**Hand-over after the customer visit: replacement casement window operator**

The customer refurbishes steel windows. They need a hand-cranked, single-arm operator that screws to the inside face of the frame. It swings a side-hung sash outward, pulls it shut and holds it anywhere between, with the insect screen left in place. Volume is 50,000 a year. The first version has the crank on the left and the closed arm pointing right, seen from the room.

**What it has to fit**
- Frame of 3 mm steel, with two pairs of holes for #10 flat-head screws, 98.4 and 120.7 mm apart on one line.
- A frame slot for the arm, 9.5 mm high and 86 mm long, between the inner holes.
- A sill 10 mm below the screw line, running into the room. The crank must turn full circle above it.
- A track under the sash for a 17 mm roller, set for 240 mm from pivot to roller, 25 mm either way.
- A 9.5 mm (3/8 in) splined crank spindle.

**What it has to do**
- Arm swing of at least 100° between fixed stops, in 10 crank turns or fewer.
- At most 45 N at the knob with 40 N at the roller, square to the arm. The hinges carry the sash.
- Hold in gusts with the crank let go.
- Survive 100 N on the knob against a stuck sash.
- 8,000 loaded cycles, with condensation and some rain.
- Reach at most 100 mm into the room from the frame's face.
- Mass under 450 g.

The maker is a general hardware firm with presses, machining, gear cutting, grinding, heat treatment, welding, casting, moulding, heading, plating and painting, and the usual suppliers of bar, strip, extrusions, springs, bearings and fasteners.

# The design

**What the window asks of the drive**

The roller stands 248 mm from the pivot, so 40 N there is 40 × 0.248 = 9.9 N·m. Ten turns for 100° allow a reduction of up to 36:1. The sash must not drive the crank backward.

**Decisions**

1. **A worm drive.** A bevel pair at 90% efficiency would need only 9.9 / (45 × 0.032 × 0.9) = 7.6:1 on a 32 mm crank. But a 10-tooth pinion then needs a sector of 48 mm radius at module 1.25, and a separate brake to hold the sash. A single-start worm with a 26-tooth gear measures 19.7 mm to the tips and resists back-driving. The 115° swing takes 115 / 360 × 26 = 8.3 turns.

2. **A worm that slopes 35°.** With a level worm, the crank's eye would pass 23 mm below the sill. At 35° the lowest point of the crank clears the sill by over 5 mm. The price is a gear with teeth slanted 28.3°, the slope less the worm's lead angle.

3. **A crank of 32 mm.** A 25 mm crank would raise an estimated 37 N at the knob to 47 N. A 40 mm crank would sit 6.6 mm lower and strike the sill.

4. **A shallow thread.** Normal module 1.25 on a 10.7 mm pitch diameter gives a lead angle of 6.7°. The thread alone locks above a friction coefficient of tan 6.7° × cos 25° = 0.107. Two starts would double that, beyond what greased steel can promise. Friction at the thrust faces adds margin, and a dished washer adds steady drag against buffeting.

5. **A dogleg arm.** The pivot is 13.5 mm inside the frame's face, so a straight arm parallel to the frame would have to run through the housing's end wall. The neck leaves at 45° and the rest runs parallel, its near edge 5.5 mm behind the face. The neck lies flat on the slanted ends of the housing's slot at 0° and 115°; these are the stops.

6. **Arm and gear as two plates.** A press cannot blank slanted teeth, and a hob needs a full rim, where the arm's neck would stand in its way. So a whole gear is hobbed and riveted on the arm's hub. Of the two, only the gear is hardened. Three 4 mm rivets on a 9 mm radius each carry 9,920 / 27 = 367 N, or 29 MPa.

7. **A thin tip.** Roller 4 mm, arm 3.5 mm and rivet tail 1 mm make 8.5 mm, or 8.8 mm with the roller lifted on its play. A 5 mm arm would make 10 mm and not pass the frame's slot. The neck, 16 × 3.5 mm, sees at most 9,920 / 149 = 66 MPa at the working load.

8. **Guides for gear and arm.** The slanted teeth push along the pivot with 538 × tan 28.3° = 290 N. Four pads in the slot, broached to 0.3 mm of play, take this and limit tilt to about 0.3 / 30 × 248 = 2.5 mm at the roller. The pivot pin's tail clamps only the slot's floor, and its head stands 0.1 mm clear, so riveting cannot pinch the gear.

9. **Thrust spread over the soft casting.** The worm's thrust is 538 × cos 6.7° / cos 28.3° = 607 N. Opening, it goes through a bronze flanged bush to the bore's floor. Closing, it goes through collar, bronze washer, spring washer and brass sleeve into an M14 × 1 thread in the boss. The sleeve is run down solid and backed off 0.05 mm, so no chain of tolerances sets the end play.

10. **A hollow zinc housing.** A solid 73 × 35.5 × 17 mm body would weigh about 295 g, so slot, back pockets and underside are cored. A slot below lets water out of the bore's low end.

**Making each family at 50,000 a year**

- **Housing, crank, knob:** zinc die castings, painted. They need draft and even walls. The housing's sloping bore is machined in one set-up, so its steps share an axis. Its greasing hole is drilled. The crank's spline is cast in.
- **Arm:** blanked and pierced from C45 strip, phosphated and painted. Its plain holes are wider than the plate is thick.
- **Gear:** 16MnCr5, blanked, hobbed, case-hardened, bore ground, phosphated and thinly painted.
- **Worm shaft:** 16MnCr5, turned, threaded and splined, case-hardened, journal and tip ground, zinc-plated. It needs reliefs beside thread and collar.
- **Bush and sleeve:** turned from phosphor bronze and brass.
- **Washers:** stamped from phosphor bronze and stainless spring strip.
- **Rivets and pins:** cold-headed from C10C wire; gear rivets and knob pin zinc-plated, pivot pin and roller rivet painted.
- **Roller:** moulded in acetal, recessed so that its rivet's head lies flush.
- **Bought:** one M4 × 6 set screw.

**Assembly, with the worm last into mesh**

1. Rivet gear to arm, and the roller to the arm's tip.
2. Press the bush into the housing; grease bore, pads and teeth.
3. Slide arm and gear in from the back, drop in the pivot pin and rivet its tail.
4. Screw the worm down into mesh; add bronze washer, spring washer and sleeve.
5. Set the sleeve, hold it with a locking patch and run the full travel.
6. Pass the knob pin through the crank's eye and press on the knob.
7. Fit the crank and tighten its set screw into the shaft's groove.

**Check against the brief**

- **Screw holes:** met; 5.2 mm, countersunk, at 98.4 and 120.7 mm.
- **Frame slot, height:** met at the tip, 8.8 mm at most.
- **Frame slot, position:** to be tested on a window. The arm's sweep needs 79 mm of length through 3 mm steel, from 35 mm left of the pivot to 44 mm right of it. With ears and holes centred on the pivot, a slot centred between the holes would stand 1 mm in the closed arm's way, so the housing's ears and holes sit 3 mm toward the arm's side, which leaves 3 − 1 = 2 mm to spare. The gear reaches 6.2 mm behind the frame's face, and its top lies only 13.25 − 13 = 0.25 mm under the top of a slot centred on the screw line. Lift between the pads (0.15 mm) and play in the screw holes (about 0.2 mm) can use that up, so before release the customer must give the slot's height relative to the screws, or the gear must sit lower in the housing.
- **Sill:** met, over 5 mm clear.
- **Track and spindle:** met; 248 mm to a 17 mm roller, 9.5 mm spline.
- **Swing and turns:** met; 115° in 8.3 turns.
- **Knob force:** to be tested when greased, estimated at 35 to 40 N. Missed when dry, at an estimated 50 N or more. The housing therefore has a 3 mm greasing hole to the worm in its left side, within reach on the mounted operator, and the grease is a calcium sulphonate one, which resists water. The 8,000 cycles must show how often to renew it and that the sash still holds on it.
- **Holding:** to be tested. The estimate is that it holds down to a friction coefficient of about 0.055.
- **100 N on the knob:** to be tested. It puts about 3.2 × 26 × 0.35 = 29 N·m on the arm, three times the working torque. The gear's tooth roots are the weak spot, at an estimated 1,350 MPa. That is above the roughly 1,000 MPa of the steel's core, so the strength of the tooth with its hard case must be worked out first, and the gear made thicker or its module larger if it falls short. The 1 mm zinc wall round the sleeve's thread sees about 39 MPa.
- **8,000 cycles:** to be tested. Crossed teeth touch at a point and depend on grease.
- **Damp:** to be tested. Nothing is sealed; coatings, bronze, brass and stainless steel do the work.
- **Reach:** met, 89 mm with the crank hanging.
- **Insect screen:** not shown. The crank passes about 25 mm from the frame's face at the top of its turn; the customer has yet to say where the screen sits.
- **Mass:** to be tested by weighing; estimated at 390 g.

One limit for the fitter: the closed arm passes behind the right ear and the open arm behind the left, so keep all four screws shorter than 12 mm.

design.py (build123d, millimetres) builds the pieces and their assembly, and ends with product, the parts list, where each made piece names the folder of its shop programs. Its other words: bodies: what moves as one, the first standing still; joins: how the copies of a body hold; joints: a tree, each at 0 in the pose drawn; holds_by: the pair that keeps a setting, or hand, or load; flexible: thin and springy; stops: copies that meet at the end of a range; couples: gears, screws, belts and cables; order: each copy with the way it comes from, and how far; show: about six seconds of the product at work; stands: false if it is held, hung or bolted down; mounted: what a wall, door or bench holds; set: formed after fitting; part_of: the larger machine; yearly: how many are made in a year; spec: the ratings, loads, sizes and flows of such a product; lead: screwed in along its way.

FILE: design.py
"""Face-mounted casement window operator: a crank turns a sloping worm, which swings a toothed arm."""
from functools import cache
from itertools import pairwise
from math import acos, asin, atan, cos, degrees, hypot, pi, radians, sin, tan

from build123d import *


# Housing. The pivot stands on the z axis; the face at y = BACK bolts to the window frame.
BODY_L, BODY_D, BODY_R = 73, 35.5, 5
BODY_H = 17
EAR_L, EAR_T, EAR_R, EAR_END_R = 134, 6.5, 3.5, 2.4
EDGE_R, DRAFT = 2, 1
BACK = 13.5
FRONT = BACK - BODY_D
HOLE_SPANS = (98.4, 120.7)  # steel casement frame: hole pairs 3-7/8 and 4-3/4 in apart
EAR_SHIFT = 3  # of ears and holes toward the closed arm, which then clears a frame slot centred between the holes
EAR_HOLES = [(EAR_SHIFT + side * span / 2, BODY_H / 2) for span in HOLE_SPANS for side in (1, -1)]  # x, z
HOLE_D, SINK_D, SINK_ANGLE = 5.2, 9.8, 82  # for #10 flat-head screws
WALL, SLOT_H, CORE_R = 2, 10, 1.2
SLOT_END = -18  # of the slot, beside the worm
# Two pads above and two below guide gear and arm and take the helical thrust. They are cast with stock and broached flat
PAD_X, PAD_W, PAD_END = 12.5, 5, -18  # either side of the pivot, from the back as far as y = PAD_END
PAD_PLAY, PAD_STOCK, PAD_DRAFT = 0.3, 0.25, 0.5
PIVOT_D = 7

# Arm. Sector and arm are usually one plate; the hob cuts only whole wheels, so the gear is riveted on the arm's hub
ARM_W = 16
ARM_T, GEAR_T, GEAR_Z = 3.5, 4, 11  # thicknesses, and the height of the gear's middle
ARM_TOP = GEAR_Z - GEAR_T / 2
STACK_H = ARM_T + GEAR_T
SLOT_Z = ARM_TOP - ARM_T + STACK_H / 2
ARM_L, ARM_OFFSET = 246.5, 27  # roller centre, from the pivot
NECK_ANGLE, NECK_R, NECK_OUTER = 45, 6, 19.5
NECK_INNER = NECK_OUTER - ARM_W  # the neck's two edges, from the pivot
ARM_HUB_R, ARM_HOLE, THROAT_R = 17, 7.2, 2  # the hub is tangent to the neck's outer edge
GEAR_RIVET_D, GEAR_RIVET_SINK_D, GEAR_RIVET_SUNK = 4, 6.4, 0.1  # countersunk at both ends, just under flush
GEAR_RIVETS = PolarLocations(9, 3, NECK_ANGLE - 90, rotate=False).locations
SWING = 115

# Worm drive: right-hand single-start worm, left-hand helical gear
MODULE, TEETH, PRESSURE = 1.25, 26, 25
BACKLASH = 0.12  # comes off the worm's thread
TILT = 35  # of the worm, above the arm's plane
WORM_PITCH_D, WORM_D, WORM_ROOT_D = 10.7, 12.6, 7.7
LEAD_ANGLE = degrees(asin(MODULE / WORM_PITCH_D))
LEAD = pi * MODULE / cos(radians(LEAD_ANGLE))
GROOVE_FLOOR = round(LEAD / 2 + BACKLASH - (WORM_PITCH_D - WORM_ROOT_D) * tan(radians(PRESSURE)), 2)
HELIX = LEAD_ANGLE - TILT
PITCH_R = MODULE * TEETH / cos(radians(HELIX)) / 2
TIP_R = PITCH_R + MODULE
CENTRES = PITCH_R + WORM_PITCH_D / 2
WORM_PLANE = Plane((-CENTRES, 0, GEAR_Z), x_dir=(1, 0, 0), z_dir=(0, -cos(radians(TILT)), sin(radians(TILT))))

# Along the worm; places are measured from the mesh
TIP_AT, SHOULDER_AT, THREAD_FROM, THREAD_TO, COLLAR_FROM, COLLAR_TO = -10, -6, -5.5, 5, 9.5, 11
GROOVE_FROM, SPLINE_FROM, SPLINE_TO = 21, 27.5, 33.5
WORM_NECK_D, GROOVE_D, GROOVE_R, CHAMFER = 7.5, 6.8, 0.5, 0.4
SPLINE_D = 9.5  # 3/8 in splined crank spindle
SPLINES, SPLINE_MODULE, SPLINE_PRESSURE, SPLINE_FLANK_DEPTH = 14, 0.6, 25, 0.5
SPLINE_ROOT_D = SPLINE_MODULE * (SPLINES - 2.5)
RELIEF_D, RELIEF_W = 8.4, 1.5  # grinding relief at the collar
JOURNAL_D, TIP_D, RUN_PLAY = 9.6, 5, 0.06

# Opening thrust goes from the worm's shoulder through the step bearing's flange into the floor of the bore
STEP_D, STEP_L, STEP_TIGHT, FLANGE_D, FLANGE_T, STEP_CHAMFER = 7, 3, 0.04, 9.5, 1, 0.3
BORE_FLOOR = SHOULDER_AT - FLANGE_T
SEAT_FLOOR = BORE_FLOOR - STEP_L - 0.7

# Closing thrust goes from the collar through both washers into the sleeve, which is screwed into the boss.
# The sleeve is run down until solid, backed off by END_PLAY, and kept there by a locking patch on its thread
SLEEVE_D, SLEEVE_PITCH, SLEEVE_L, SLEEVE_CHAMFER, END_PLAY = 14, 1, 6.5, 0.6, 0.05  # M14 x 1
KEY_W, KEY_DEPTH = 2, 1.2  # slot for the fork that turns the sleeve
WASHER_D, WASHER_HOLE, WASHER_T = 12.8, 9.9, 0.8
DISH_T, DISH_H = 0.4, 0.15  # the spring washer presses with 85 N; flat, at 125 N and 1000 MPa, it is still elastic and bears as a shim
SPRING_AT = COLLAR_TO + WASHER_T
SLEEVE_AT = SPRING_AT + DISH_T + END_PLAY
BORE_D, TAPPED_TO = SLEEVE_D - SLEEVE_PITCH, SLEEVE_AT - 2 * SLEEVE_PITCH
BORE_STEPS = (SLEEVE_D, TAPPED_TO), (BORE_D, BORE_FLOOR), (STEP_D, SEAT_FLOOR)  # diameter, floor
MOUTH = 18.8
BOSS_D = 16
SCOOP_D, BLEND_R, FLANK_DRAFT = 20, 1.5, 2
# The die's slides draw only square to its parting, so the worm bore is cored from back and below, and then bored
BACK_POCKETS = (  # x from the worm, z, width, height, depth
    (5.5, GEAR_Z + 0.25, 4.2, 6, 24),  # room for the gear's teeth
    (-1, 13.2, 12, 2.8, 21),  # over the worm, for greasing it
    (-9, 9, 5, 9, 4.5),  # thins the root of the left ear
    (0, 5.9, 4, 3, 10.5),  # vents the unloaded end of the step bearing's seat, clear of its wall and the flange
)
DRAIN_Y, DRAIN_W, DRAIN_L, DRAIN_H = -1, 4, 6, 9  # lets water out of the bore's low end
GREASE_D, GREASE_AT = 3, (0, 12.5)  # hole from the left side to the worm's thread; y, z

# Crank and knob; heights are measured from the hub's lower face
HUB_AT, HUB_D, HUB_H, WAIST, CRANK_DRAFT = 19.5, 14.6, 16, 13.5, 1.5  # the hub is widest at WAIST
CRANK_R, EYE_D, EYE_H, EYE_TOP = 32, 7.5, 7, 27.5
CRANK_POSE = -90
LEVER_END_D, CROWN_R = 7.2, 2.8
CROWN = Plane((-HUB_D / 2, 0, HUB_H), z_dir=(HUB_H - EYE_TOP + 0.5, 0, CRANK_R + HUB_D / 2 + EYE_D / 2))  # the lever's upper face
BELLY = (HUB_D / 2, WAIST), (CRANK_R - EYE_D / 2 - 1, EYE_TOP - EYE_H)  # x, z: ends of the slope under the lever
SOCKET_L = SPLINE_TO - HUB_AT
SOCKET_MOUTH_D, SOCKET_PLAY = 10.2, 0.06
SCREW_D, SCREW_L, SCREW_AT, SCREW_PAD_W = 4, 6, 5.3, 8
SCREW_R = GROOVE_D / 2 + SCREW_L
KNOB_D0, KNOB_D1, KNOB_L, KNOB_DOME, KNOB_R = 8, 10.6, 18.5, 1.2, 0.6
EYE_HOLE, KNOB_HOLE, KNOB_HOLE_L, KNOB_PLAY = 5, 4, 15, 0.5
KNOB_PIN_HEAD_D, KNOB_PIN_HEAD_H, KNURL_L, KNURL_TIGHT = 6.8, 1.5, 11, 0.1

# Rivets and roller
PIVOT_HEAD_D, PIVOT_HEAD_H = 9.5, 2
TAIL_FLARE, TAIL_H, TAIL_WALL, TAIL_HOLLOW = 1, 1, 1, 1  # rolled tail of both rivets
PIVOT_BOSS_D, PIVOT_BOSS_Z = 12, 1.5
# The pivot pin's shoulder stands on a seat in the slot's floor, so that its tail clamps the floor alone and leaves the slot open
PIVOT_SEAT_Z, PIVOT_HEAD_PLAY = 4, 0.1
PIVOT_GRIP = PIVOT_SEAT_Z - PIVOT_BOSS_Z
ROLLER_D, ROLLER_H, ROLLER_R = 17, 4, 1
ROLLER_HOLE, RECESS_D, RECESS_H, ROLLER_PLAY = 7, 11, 1.8, 0.3
RIVET_HOLE = 5  # for the tails of both rivets

UP = (Align.CENTER, Align.CENTER, Align.MIN)
DOWN = (Align.CENTER, Align.CENTER, Align.MAX)


def neck_x(offset, y, swing=0):
    """Where an edge of the arm's neck, offset from the pivot, crosses y."""
    angle = radians(NECK_ANGLE + swing)
    return y / tan(angle) + offset / sin(angle)


def gap_flanks(module, teeth, pressure, depth, extra=0, helix=0):
    """Three points on each involute flank of a tooth gap about +x, square to the axis, from depth (in modules) outward."""
    slant = cos(radians(helix))
    pitch_r, angle = module * teeth / 2 / slant, atan(tan(radians(pressure)) / slant)
    points = []
    for height in (-depth, 0, 1.4):
        r = pitch_r + height * module
        roll = acos(min(pitch_r * cos(angle) / r, 1))
        half = (pi / teeth + extra / pitch_r) / 2 + (tan(roll) - roll) - (tan(angle) - angle)
        points.append((r * cos(half), r * sin(half)))
    return points, [(x, -y) for x, y in points]


def spline_gaps(extra=0, root_d=None):
    """The spline's gaps, which stop at the foot of their flanks or run on to root_d."""
    with BuildSketch() as gap:
        with BuildLine():
            left, right = (ThreePointArc(flank) for flank in gap_flanks(SPLINE_MODULE, SPLINES, SPLINE_PRESSURE, SPLINE_FLANK_DEPTH, extra))
            root = [(flank @ 0).normalized() * root_d / 2 for flank in (left, right) if root_d]
            Polyline(left @ 0, *root, right @ 0)
            Line(left @ 1, right @ 1)
        make_face()
    return PolarLocations(0, SPLINES) * gap.face()


def turned(*outline):
    """A round piece about z, from its outline of (radius, z)."""
    with BuildPart() as piece:
        with BuildSketch(Plane.XZ):
            Polygon(*outline, align=None)
        revolve(axis=Axis.Z)
    return piece.part


def ring(outside, hole, height):
    with BuildPart() as piece:
        with BuildSketch():
            Circle(outside / 2)
            Circle(hole / 2, mode=Mode.SUBTRACT)
        extrude(amount=height)
    return piece.part


@cache
def gear_slot():
    """The room for gear and arm as cast, open to the frame. The neck lies flat on its two flared ends, which are the arm's stops."""
    inner, right, lean = FRONT + WALL, BODY_L / 2 - WALL, tan(radians(DRAFT))
    open_knee = BACK - (neck_x(NECK_INNER, BACK, SWING) - SLOT_END) * tan(radians(NECK_ANGLE + SWING))
    shut_knee = BACK - (neck_x(NECK_OUTER, BACK) - right) * tan(radians(NECK_ANGLE))
    with BuildPart() as slot:
        for stretch in pairwise((BACK, open_knee, shut_knee, inner)):
            for y in stretch:
                x0 = min(neck_x(NECK_INNER, y, SWING), SLOT_END + (open_knee - y) * lean)
                x1 = max(neck_x(NECK_OUTER, y), right - (shut_knee - y) * lean)
                with BuildSketch(Plane.XZ.offset(-y)), Locations(((x0 + x1) / 2, SLOT_Z)):
                    RectangleRounded(x1 - x0, SLOT_H - 2 * (BACK - y) * lean, CORE_R)
            loft(ruled=True)
        fillet(slot.faces().sort_by(Axis.Y)[0].edges(), CORE_R / 2)
        cast_gap = STACK_H + PAD_PLAY - 2 * PAD_STOCK
        with BuildSketch(Plane.XZ.offset(-BACK)), Locations((0, SLOT_Z)), GridLocations(2 * PAD_X, cast_gap + SLOT_H, 2, 2):
            RectangleRounded(PAD_W, SLOT_H, CORE_R / 2)
        extrude(amount=BACK - inner, taper=-PAD_DRAFT, mode=Mode.SUBTRACT)
    return slot.part


@cache
def back_pockets():
    with BuildPart() as pockets:
        for x, z, width, height, depth in BACK_POCKETS:
            with BuildSketch(Plane.XZ.offset(-BACK)), Locations((x - CENTRES, z)):
                RectangleRounded(width, height, CORE_R)
            extrude(amount=depth, taper=DRAFT)
    return pockets.part


@cache
def underside():
    """The hollow under the slot's floor and round the worm's barrel."""
    floor = SLOT_Z - SLOT_H / 2 - WALL
    beside_slot = BODY_L / 2 + SLOT_END - 2 * WALL
    with BuildPart() as hollow:
        with BuildSketch(), Locations((0, (BACK + FRONT) / 2)):
            RectangleRounded(BODY_L - 2 * WALL, BODY_D - 2 * WALL, BODY_R - WALL)
        extrude(amount=floor, taper=2 * DRAFT)
        fillet(hollow.edges().group_by(Axis.Z)[-1], CORE_R)
        with BuildPart() as deep:
            with BuildSketch(), Locations((WALL - BODY_L / 2 + beside_slot / 2, (BACK + FRONT) / 2)):
                RectangleRounded(beside_slot, BODY_D - 2 * WALL, BODY_R - WALL)
            extrude(amount=BODY_H - 2 * WALL, taper=2 * DRAFT)
            fillet(deep.edges().group_by(Axis.Z)[-1], CORE_R)
        with BuildSketch(WORM_PLANE.offset(SEAT_FLOOR - 3 * WALL)):  # barrel, tied to the top and the left wall
            Circle(BORE_D / 2 + WALL)
            with Locations((BORE_D / 2 + 1.5 * WALL, -WALL)):
                Rectangle(BODY_D, BODY_H, align=(Align.MAX, Align.MIN))
        extrude(amount=BODY_L, mode=Mode.SUBTRACT)
        with Locations((0, 0, PIVOT_BOSS_Z)):
            Cone(PIVOT_BOSS_D / 2, PIVOT_BOSS_D / 2 + 1, floor, align=UP, mode=Mode.SUBTRACT)
        with BuildSketch(), Locations((-CENTRES, DRAIN_Y)):
            SlotOverall(DRAIN_L, DRAIN_W, rotation=90)
        extrude(amount=DRAIN_H, taper=2 * DRAFT)
    return hollow.part


@cache
def scoop():
    """Room at the boss's mouth for the tap and the crank's hub."""
    with BuildPart(WORM_PLANE.offset(MOUTH)) as room:
        Cone(SCOOP_D / 2, SCOOP_D / 2 + 2, 50, align=UP)
    return room.part


@cache
def housing_body():
    """The housing without its holes, and with stock on its pads."""
    with BuildPart() as body:
        with BuildSketch() as plan:
            with Locations((0, (BACK + FRONT) / 2)):
                Rectangle(BODY_L, BODY_D)
            with Locations((EAR_SHIFT, BACK)):
                Rectangle(EAR_L, 2 * EAR_T)
            fillet(plan.vertices().group_by(Axis.Y)[0], BODY_R)
            shoulders = plan.vertices().filter_by_position(Axis.Y, BACK - EAR_T, BACK - EAR_T).sort_by(Axis.X)
            fillet(shoulders[1:3], EAR_R)
            fillet([shoulders[0], shoulders[3]], EAR_END_R)
        extrude(amount=BODY_H, taper=DRAFT)
        fillet(body.faces().sort_by(Axis.Z)[-1].edges(), EDGE_R)
        split(bisect_by=Plane.XZ.offset(-BACK), keep=Keep.TOP)
        with BuildPart():  # boss: round on top, with flanks that run down to the body
            with BuildSketch(WORM_PLANE.offset(MOUTH)):
                Circle(BOSS_D / 2)
                Trapezoid(BOSS_D * (1 + tan(radians(FLANK_DRAFT))), BOSS_D / 2, 90 - FLANK_DRAFT, align=(Align.CENTER, Align.MAX))
            extrude(amount=SEAT_FLOOR - MOUTH)
            split(bisect_by=Plane.XY.offset(BODY_H - WALL), keep=Keep.TOP)
        foot = body.faces().filter_by(Plane.XY).sort_by(Axis.Z)[-1].inner_wires()[0]
        fillet(foot.edges().sort_by(Axis.Y)[1:], BLEND_R)
        for room in (gear_slot(), back_pockets(), underside(), scoop()):
            add(room, mode=Mode.SUBTRACT)
    return body.part


def pad_gap():
    """Section of the broach that sizes the pads, about the slot's middle."""
    return 2 * PAD_X + PAD_W + 1, STACK_H + PAD_PLAY


def make_housing():
    with BuildPart() as housing:
        add(housing_body())
        with BuildSketch(Plane.XZ.offset(-BACK)), Locations((0, SLOT_Z)):
            Rectangle(*pad_gap())
        extrude(amount=BACK - PAD_END, mode=Mode.SUBTRACT)
        with Locations(WORM_PLANE.offset(MOUTH)):
            for d, floor in BORE_STEPS:
                Cylinder(d / 2, MOUTH - floor, align=DOWN, mode=Mode.SUBTRACT)
        with Locations((0, 0, BODY_H)):
            CounterBoreHole(RIVET_HOLE / 2, PIVOT_D / 2, BODY_H - PIVOT_SEAT_Z)
        with Locations(Plane.XZ.offset(EAR_T - BACK)), Locations(EAR_HOLES):
            CounterSinkHole(HOLE_D / 2, SINK_D / 2, EAR_T, SINK_ANGLE)
        with Locations(Plane.YZ.offset(-CENTRES)), Locations(GREASE_AT):
            Cylinder(GREASE_D / 2, BODY_L / 2 - CENTRES, align=DOWN, mode=Mode.SUBTRACT)
    return housing.part


def arm_outline():
    top, bottom = ARM_OFFSET + ARM_W / 2, ARM_OFFSET - ARM_W / 2
    across = Vector(1, 0).rotate(Axis.Z, NECK_ANGLE - 90)
    with BuildSketch() as outline:
        Polygon(across * NECK_INNER, across * NECK_OUTER, (neck_x(NECK_OUTER, bottom), bottom), (ARM_L, bottom), (ARM_L, top), (neck_x(NECK_INNER, top), top), align=None)
        fillet(outline.vertices().sort_by_distance((neck_x(NECK_OUTER, bottom), bottom, 0))[0], NECK_R)
        fillet(outline.vertices().sort_by_distance((neck_x(NECK_INNER, top), top, 0))[0], NECK_R + ARM_W)
        with Locations(across * (NECK_OUTER - ARM_HUB_R)):
            Circle(ARM_HUB_R)
        fillet(outline.vertices().sort_by_distance((neck_x(NECK_INNER, BACK), BACK, 0))[0], THROAT_R)
        with Locations((ARM_L, ARM_OFFSET)):
            Circle(ARM_W / 2)
    return outline.sketch


def make_arm():
    """The origin is the pivot, on the underside."""
    with BuildPart() as arm:
        extrude(arm_outline(), amount=ARM_T)
        Hole(ARM_HOLE / 2)
        with Locations((ARM_L, ARM_OFFSET)):
            Hole(RIVET_HOLE / 2)
        with Locations(GEAR_RIVETS), Locations(Rot(X=180)):
            CounterSinkHole(GEAR_RIVET_D / 2, GEAR_RIVET_SINK_D / 2, counter_sink_angle=90)
    return arm.part


def make_gear():
    """z = 0 at mid-thickness, where a gap faces -x."""
    twist = degrees(GEAR_T * tan(radians(HELIX)) / PITCH_R)
    with BuildSketch() as gap:
        with BuildLine():
            left, right = (ThreePointArc(flank) for flank in gap_flanks(MODULE, TEETH, PRESSURE, 1, helix=HELIX))
            TangentArc(left @ 0, right @ 0, tangent=-(left % 0))
            Line(left @ 1, right @ 1)
        make_face()
    with BuildSketch(Plane.XY.offset(-GEAR_T / 2)) as wheel:
        Circle(TIP_R)
        with PolarLocations(0, TEETH, 180 - twist / 2):
            add(gap.sketch, mode=Mode.SUBTRACT)
    with BuildPart() as gear:
        add(Solid.extrude_linear_with_rotation(wheel.sketch.face(), (0, 0, -GEAR_T / 2), (0, 0, GEAR_T), twist))
        Hole(PIVOT_D / 2)
        with Locations(GEAR_RIVETS), Locations((0, 0, GEAR_T / 2)):
            CounterSinkHole(GEAR_RIVET_D / 2, GEAR_RIVET_SINK_D / 2, counter_sink_angle=90)
    return gear.part


def make_gear_rivet():
    """As set, filling its holes."""
    shank, head, end = GEAR_RIVET_D / 2, GEAR_RIVET_SINK_D / 2 - GEAR_RIVET_SUNK, STACK_H / 2 - GEAR_RIVET_SUNK
    return turned((0, -end), (head, -end), (shank, head - shank - end), (shank, end - head + shank), (head, end), (0, end))


def worm_blank():
    """The worm shaft before its thread and spline are cut."""
    tip, crest, neck, relief, journal, groove, spline = (d / 2 for d in (TIP_D - RUN_PLAY, WORM_D, WORM_NECK_D, RELIEF_D, JOURNAL_D - RUN_PLAY, GROOVE_D, SPLINE_D))
    with BuildPart() as blank:
        with BuildSketch(Plane.XZ) as half:
            Polygon((0, TIP_AT), (tip - CHAMFER, TIP_AT), (tip, TIP_AT + CHAMFER), (tip, SHOULDER_AT), (neck, SHOULDER_AT), (neck, THREAD_FROM),  # tip and shoulder
                    (crest - CHAMFER, THREAD_FROM), (crest, THREAD_FROM + CHAMFER), (crest, THREAD_TO), (neck, THREAD_TO), (neck, COLLAR_FROM),  # thread and its relief
                    (crest, COLLAR_FROM), (crest, COLLAR_TO), (relief, COLLAR_TO), (relief, COLLAR_TO + RELIEF_W),  # collar
                    (journal, COLLAR_TO + RELIEF_W), (journal, GROOVE_FROM), (groove, GROOVE_FROM), (groove, SPLINE_FROM),  # journal, set screw's groove
                    (spline, SPLINE_FROM), (spline, SPLINE_TO - CHAMFER), (spline - CHAMFER, SPLINE_TO), (0, SPLINE_TO), align=None)
            fillet(half.vertices().filter_by_position(Axis.X, groove - 0.01, relief + 0.01).filter_by_position(Axis.Y, 0, SPLINE_TO), GROOVE_R)
        revolve(axis=Axis.Z)
    return blank.part


def make_worm_shaft():
    """z = 0 at the mesh, where a crest of the thread faces +x."""
    depth = (WORM_D - WORM_ROOT_D) / 2 + 0.2
    half, flare = GROOVE_FLOOR / 2, depth * tan(radians(PRESSURE))
    with BuildPart() as groove:
        with BuildSketch(Plane.XZ), Locations((WORM_ROOT_D / 2, 0)):
            Polygon((0, -half), (depth, -half - flare), (depth, half + flare), (0, half), align=None)
        sweep(path=Helix(LEAD, LEAD, WORM_ROOT_D / 2, mode=Mode.PRIVATE), is_frenet=True)
    with BuildPart() as worm:
        add(worm_blank())
        for turn in range(-2, 2):
            add(Pos(Z=(turn - 0.25) * LEAD) * Rot(Z=90) * groove.part, mode=Mode.SUBTRACT)
        with BuildSketch(Plane.XY.offset(SPLINE_TO)):
            add(spline_gaps(root_d=SPLINE_ROOT_D))
        extrude(amount=SPLINE_FROM - GROOVE_R - SPLINE_TO, mode=Mode.SUBTRACT)
    return worm.part


def make_step_bearing():
    """A flanged bush; z = 0 under the flange."""
    with BuildPart() as step:
        Cylinder((STEP_D + STEP_TIGHT) / 2, STEP_L, align=DOWN)
        chamfer(step.edges().sort_by(Axis.Z)[0], STEP_CHAMFER)
        Cylinder(FLANGE_D / 2, FLANGE_T, align=UP)
        with Locations((0, 0, FLANGE_T)):
            CounterSinkHole(TIP_D / 2, TIP_D / 2 + STEP_CHAMFER, counter_sink_angle=90)
    return step.part


def make_sleeve():
    with BuildPart() as sleeve:
        Cylinder(SLEEVE_D / 2, SLEEVE_L, align=UP)
        chamfer(sleeve.edges().sort_by(Axis.Z)[0], SLEEVE_CHAMFER)
        Hole(JOURNAL_D / 2)
        with Locations((0, 0, SLEEVE_L)):
            Box(2 * SLEEVE_D, KEY_W, KEY_DEPTH, align=DOWN, mode=Mode.SUBTRACT)
    return sleeve.part


def make_plain_washer():
    """The thrust washer on which the worm's collar runs."""
    return ring(WASHER_D, WASHER_HOLE, WASHER_T)


def make_spring_washer():
    """Dished, and drawn at its free height, so that it reaches into the sleeve."""
    return turned((WASHER_D / 2, 0), (WASHER_D / 2, DISH_T), (WASHER_HOLE / 2, DISH_H + DISH_T), (WASHER_HOLE / 2, DISH_H))

@cache
def crank_socket():
    """The splined socket in the crank's hub."""
    lead_in, lean = SPLINE_FROM - GROOVE_R - HUB_AT, tan(radians(DRAFT))
    play = SOCKET_PLAY + (SOCKET_L - lead_in) * lean
    with BuildPart() as socket:
        with BuildSketch(Plane.XY.offset(lead_in)):
            Circle(SPLINE_D / 2 + play)
            add(spline_gaps(-2 * play), rotation=-CRANK_POSE, mode=Mode.SUBTRACT)
        extrude(amount=SOCKET_L - lead_in, taper=DRAFT)
        Cone(SOCKET_MOUTH_D / 2, SOCKET_MOUTH_D / 2 - lead_in * lean, lead_in, align=UP)
    return socket.part

def under_lever():
    """All that lies below the lever's underside."""
    with BuildPart() as room:
        with BuildSketch(Plane.XZ):
            Polygon((-50, -50), (100, -50), (100, BELLY[1][1]), BELLY[1], BELLY[0], (-50, WAIST), align=None)
        extrude(amount=50, both=True)
    return room.part


@cache
def crank_body():
    """The crank without its holes; the lever points along +x."""
    hub, end, lean = HUB_D / 2, LEVER_END_D / 2, tan(radians(CRANK_DRAFT))
    tangent = degrees(acos((hub - end) / CRANK_R))
    with BuildPart() as crank:
        with BuildSketch(Plane.XY.offset(WAIST)):
            with BuildLine():
                back = CenterArc((0, 0), hub, tangent, 360 - 2 * tangent)
                front = CenterArc((CRANK_R, 0), end, -tangent, 2 * tangent)
                Line(back @ 1, front @ 0)
                Line(front @ 1, back @ 0)
            make_face()
        extrude(amount=EYE_TOP - WAIST, taper=CRANK_DRAFT)
        split(bisect_by=CROWN, keep=Keep.BOTTOM)
        fillet(crank.faces().sort_by(Axis(CROWN.origin, CROWN.z_dir))[-1].edges(), CROWN_R)
        add(under_lever(), mode=Mode.SUBTRACT)
        add(turned((0, 0), (hub - WAIST * lean, 0), (hub, WAIST), (0, WAIST)))
        with Locations((CRANK_R, 0, EYE_TOP)):
            Cone(EYE_D / 2 + EYE_H * lean, EYE_D / 2, EYE_H, align=DOWN)
        with BuildPart():  # pad that gives the set screw its length of thread
            with BuildSketch(Plane.XY.offset(HUB_H)), Locations((SCREW_R / 2, 0)):
                RectangleRounded(SCREW_R + 2 * (HUB_H - SCREW_AT) * lean, SCREW_PAD_W, CORE_R)
            extrude(amount=-HUB_H, taper=CRANK_DRAFT)
            split(bisect_by=Plane((hub - 0.5, 0, 0), z_dir=(-2, 0, 3)), keep=Keep.TOP)
    return crank.part


def make_crank():
    with BuildPart() as crank:
        add(crank_body())
        add(crank_socket(), mode=Mode.SUBTRACT)
        with Locations((CRANK_R, 0, EYE_TOP)):
            Hole(EYE_HOLE / 2, EYE_H)
        with Locations(Plane.YZ), Locations((0, SCREW_AT)):
            Cylinder(SCREW_D / 2, SCREW_R + 1, align=UP, mode=Mode.SUBTRACT)
    return crank.part


def make_set_screw():
    """ISO 4026, flat point, 2 mm key, with a locking patch on its thread."""
    with BuildPart() as screw:
        Cylinder(SCREW_D / 2, SCREW_L, align=DOWN)
        chamfer(screw.edges().sort_by(Axis.Z)[0], 0.45)
        with BuildSketch():
            RegularPolygon(1, 6, major_radius=False)
        extrude(amount=-2.3, mode=Mode.SUBTRACT)
    return screw.part


def knob_body():
    with BuildPart() as knob:
        with BuildSketch(Plane.XZ) as half:
            with BuildLine():
                Polyline((0, KNOB_L + KNOB_DOME), (0, 0), (KNOB_D0 / 2, 0), (KNOB_D1 / 2, KNOB_L))
                TangentArc((0, KNOB_L + KNOB_DOME), (KNOB_D1 / 2, KNOB_L), tangent=(1, 0))
            make_face()
            fillet(half.vertices().sort_by(Axis.X)[-1], KNOB_R)
        revolve(axis=Axis.Z)
    return knob.part


def make_knob():
    with BuildPart() as knob:
        add(knob_body())
        add(turned((0, 0), (KNOB_HOLE / 2, 0), (KNOB_HOLE / 2, KNOB_HOLE_L), (0, KNOB_HOLE_L + 0.3 * KNOB_HOLE)), mode=Mode.SUBTRACT)
    return knob.part


def make_knob_pin():
    """z = 0 under the head. The knob seats on the shoulder, which leaves it free to spin in the eye.
    The knurl is drawn plain, at the size over its crests"""
    head, shank, knurl, shoulder = KNOB_PIN_HEAD_D / 2, EYE_HOLE / 2 - RUN_PLAY, (KNOB_HOLE + KNURL_TIGHT) / 2, EYE_H + KNOB_PLAY
    with BuildPart() as pin:
        add(turned((0, -KNOB_PIN_HEAD_H), (head, -KNOB_PIN_HEAD_H), (head, 0), (shank, 0), (shank, shoulder),
                   (knurl, shoulder), (knurl, shoulder + KNURL_L - 1), (knurl - 0.3, shoulder + KNURL_L), (0, shoulder + KNURL_L)))
        fillet(pin.edges().sort_by(Axis.Z)[0], KNOB_PIN_HEAD_H / 2)
    return pin.part


def rivet_shank(hole, grip):
    """From z = 0 down through the grip, with its hollow tail rolled over."""
    shank = (hole - RUN_PLAY) / 2
    hollow, end = shank - TAIL_WALL, -grip - TAIL_H
    with BuildPart() as rivet:
        add(turned((0, 0), (0, TAIL_HOLLOW - grip), (hollow, TAIL_HOLLOW - grip), (hollow, end), (shank + TAIL_FLARE, end), (shank + TAIL_FLARE, -grip), (shank, -grip), (shank, 0)))
        fillet(rivet.edges().group_by(Axis.Z)[0], 0.7 * TAIL_H)
    return rivet.part


def make_pivot_pin():
    """z = 0 at the shoulder."""
    shank, neck = (PIVOT_D - RUN_PLAY) / 2, BODY_H + PIVOT_HEAD_PLAY - PIVOT_SEAT_Z
    crown, rim = (0, neck + PIVOT_HEAD_H), (PIVOT_HEAD_D / 2, neck + PIVOT_HEAD_H / 4)
    with BuildPart() as pin:
        with BuildSketch(Plane.XZ):
            with BuildLine():
                Polyline(crown, (0, 0), (shank, 0), (shank, neck), (PIVOT_HEAD_D / 2, neck), rim)
                TangentArc(crown, rim, tangent=(1, 0))
            make_face()
        revolve(axis=Axis.Z)
        add(rivet_shank(RIVET_HOLE, PIVOT_GRIP))
    return pin.part


def make_roller():
    with BuildPart() as roller:
        Cylinder(ROLLER_D / 2, ROLLER_H, align=UP)
        fillet(roller.edges().sort_by(Axis.Z)[-1], ROLLER_R)
        with Locations((0, 0, ROLLER_H)):
            CounterBoreHole(ROLLER_HOLE / 2, RECESS_D / 2, RECESS_H)
    return roller.part


def make_roller_rivet():
    head, shoulder, neck = (RECESS_D - ROLLER_PLAY) / 2, (ROLLER_HOLE - ROLLER_PLAY) / 2, ROLLER_H - RECESS_H + ROLLER_PLAY
    with BuildPart() as rivet:
        add(turned((0, 0), (shoulder, 0), (shoulder, neck), (head, neck), (head, ROLLER_H), (0, ROLLER_H)))
        add(rivet_shank(RIVET_HOLE, ARM_T))
    return rivet.part


ON_WORM = WORM_PLANE.location
ON_CRANK = ON_WORM * Pos(Z=HUB_AT) * Rot(Z=CRANK_POSE)
ON_EYE = ON_CRANK * Pos(CRANK_R, 0, EYE_TOP)
ON_TIP = Pos(ARM_L, ARM_OFFSET, ARM_TOP)

if __name__ == "__main__":
    assembly = Compound(children=[
        Location() * make_housing(),  # Housing-1
        Pos(Z=ARM_TOP - ARM_T) * make_arm(),  # Arm-1
        Pos(Z=GEAR_Z) * make_gear(),  # Gear-1
        *[Pos(Z=SLOT_Z) * place * make_gear_rivet() for place in GEAR_RIVETS],  # Gear rivet
        Pos(Z=PIVOT_SEAT_Z) * make_pivot_pin(),  # Pivot pin-1
        ON_TIP * make_roller(),  # Roller-1
        ON_TIP * make_roller_rivet(),  # Roller rivet-1
        ON_WORM * Pos(Z=BORE_FLOOR) * make_step_bearing(),  # Step bearing-1
        ON_WORM * make_worm_shaft(),  # Worm shaft-1
        ON_WORM * Pos(Z=COLLAR_TO) * make_plain_washer(),  # Plain washer-1
        ON_WORM * Pos(Z=SPRING_AT) * make_spring_washer(),  # Spring washer-1
        ON_WORM * Pos(Z=SLEEVE_AT) * make_sleeve(),  # Sleeve-1
        ON_CRANK * make_crank(),  # Crank-1
        ON_CRANK * Pos(SCREW_R, 0, SCREW_AT) * Rot(Y=90) * make_set_screw(),  # Set screw-1
        ON_EYE * Pos(Z=-EYE_H) * make_knob_pin(),  # Knob pin-1
        ON_EYE * Pos(Z=KNOB_PLAY) * make_knob(),  # Knob-1
    ])

SASH_PUSH, KNOB_PUSH = 40, 100  # N: the working push at the roller, and a hand's full force on the knob
BRONZE = "#7f6763 paint"
RIVETS = [f"Gear rivet-{i + 1}" for i in range(len(GEAR_RIVETS))]
WORM_AXIS, LEVER_WAY = WORM_PLANE.z_dir, -WORM_PLANE.y_dir
product = {
    "name": "Casement window operator",
    "yearly": 50000,
    "pieces": {
        "Housing": {"folder": "housing", "material": "zinc", "finish": BRONZE,
                    "threads": [{"male": False, "d": SLEEVE_D, "pitch": SLEEVE_PITCH, "from": WORM_PLANE.offset(MOUTH).origin, "to": WORM_PLANE.offset(TAPPED_TO).origin}]},
        "Arm": {"folder": "arm", "material": "steel C45", "finish": BRONZE},
        "Gear": {"folder": "gear", "material": "case-hardening steel 16MnCr5", "finish": BRONZE},
        "Gear rivet": {"folder": "gear_rivet", "material": "cold-heading steel C10C", "finish": "zinc steel", "set": True},
        "Pivot pin": {"folder": "pivot_pin", "material": "cold-heading steel C10C", "finish": BRONZE, "set": True},
        "Roller": {"folder": "roller", "material": "acetal (POM)", "finish": "#7f6763 plastic"},
        "Roller rivet": {"folder": "roller_rivet", "material": "cold-heading steel C10C", "finish": BRONZE, "set": True},
        "Step bearing": {"folder": "step_bearing", "material": "phosphor bronze", "finish": "bronze"},
        "Worm shaft": {"folder": "worm_shaft", "material": "case-hardening steel 16MnCr5", "finish": "zinc steel"},
        "Plain washer": {"folder": "plain_washer", "material": "phosphor bronze", "finish": "bronze"},
        "Spring washer": {"folder": "spring_washer", "material": "stainless spring steel 301", "finish": "stainless steel", "flexible": True},
        "Sleeve": {"folder": "sleeve", "material": "brass C360", "finish": "brass",
                   "threads": [{"male": True, "d": SLEEVE_D, "pitch": SLEEVE_PITCH, "from": [0, 0, 0], "to": [0, 0, SLEEVE_L]}]},
        "Crank": {"folder": "crank", "material": "zinc", "finish": BRONZE},
        "Set screw": {"bought": f"ISO4026 M{SCREW_D}x{SCREW_L}"},
        "Knob pin": {"folder": "knob_pin", "material": "cold-heading steel C10C", "finish": "zinc steel"},
        "Knob": {"folder": "knob", "material": "zinc", "finish": BRONZE},
    },
    "bodies": {
        "housing": ["Housing-1"],
        "arm": ["Arm-1", "Gear-1", *RIVETS, "Roller rivet-1"],
        "roller": ["Roller-1"],
        "crank": ["Worm shaft-1", "Crank-1", "Set screw-1"],
        "knob": ["Knob-1", "Knob pin-1"],
    },
    "joins": [
        ["Pivot pin-1", "Housing-1", "stake"],
        ["Step bearing-1", "Housing-1", "press"],
        *([rivet, plate, "stake"] for rivet in RIVETS for plate in ("Arm-1", "Gear-1")),
        ["Roller rivet-1", "Arm-1", "stake"],
        ["Knob pin-1", "Knob-1", "press"],
    ],
    "joints": [
        {"name": "crank", "type": "hinge", "on": "housing", "moves": "crank", "at": WORM_PLANE.origin, "axis": -WORM_AXIS, "range": [0, SWING * TEETH],
         "holds_by": ["Plain washer-1", "Worm shaft-1"]},  # the spring washer's drag holds the crank; the greased worm locks itself against the sash
        {"name": "arm", "type": "hinge", "on": "housing", "moves": "arm", "at": [0, 0, GEAR_Z], "axis": [0, 0, 1], "range": [0, SWING]},
        {"name": "knob", "type": "hinge", "on": "crank", "moves": "knob", "at": ON_EYE.position, "axis": WORM_AXIS},
        {"name": "roller", "type": "hinge", "on": "arm", "moves": "roller", "at": ON_TIP.position, "axis": [0, 0, 1]},
    ],
    "couples": [{"follows": "arm", "drive": "crank", "ratio": 1 / TEETH, "between": ["Gear-1", "Worm shaft-1"]}],
    "stops": [{"joint": "arm", "at": at, "between": ["Arm-1", "Housing-1"]} for at in (0, SWING)],
    "order": [
        {"put": ["Housing-1"]},  # bore, pads and teeth are greased; the grease is not listed
        {"put": ["Step bearing-1"], "from": WORM_AXIS, "travel": 40},
        {"group": "arm", "steps": [
            {"put": ["Arm-1"]},
            {"put": ["Gear-1"], "from": [0, 0, 1], "travel": 10},
            {"put": RIVETS, "from": [0, 0, 1], "travel": 15},
            {"put": ["Roller-1"], "from": [0, 0, 1], "travel": 10},
            {"put": ["Roller rivet-1"], "from": [0, 0, 1], "travel": 20},
        ]},
        {"put": ["@arm"], "from": [0, 1, 0], "travel": 40},
        {"put": ["Pivot pin-1"], "from": [0, 0, 1], "travel": 25},
        {"put": ["Worm shaft-1"], "from": WORM_AXIS, "travel": 35, "lead": LEAD, "at": WORM_PLANE.origin},
        *({"put": [copy], "from": WORM_AXIS, "travel": 30} for copy in ("Plain washer-1", "Spring washer-1", "Sleeve-1")),
        {"group": "crank", "steps": [
            {"put": ["Crank-1"]},
            {"put": ["Knob pin-1"], "from": -WORM_AXIS, "travel": 25},
            {"put": ["Knob-1"], "from": WORM_AXIS, "travel": 20},
        ]},
        {"put": ["@crank"], "from": WORM_AXIS, "travel": 20},
        {"put": ["Set screw-1"], "from": LEVER_WAY, "travel": 10},
    ],
    "show": [{"move": {"crank": 90 * TEETH}, "seconds": 3, "steady": True}, {"move": {"crank": 0}, "seconds": 3, "steady": True}],
    "stands": False,
    "mounted": ["Housing-1"],
    "part_of": "casement window",
    "spec": {
        "work": [{"drive": "crank", "by": "hand", "out": "arm", "travel": SWING, "newtons": SASH_PUSH * hypot(ARM_L, ARM_OFFSET)}],
        "loads": [{"on": "Roller-1", "newtons": SASH_PUSH, "way": [0, -1, 0]}, {"on": "Knob-1", "newtons": KNOB_PUSH, "way": [1, 0, 0]}],
        "mates": [["Housing-1", f"holes {span}"] for span in HOLE_SPANS],
    },
}
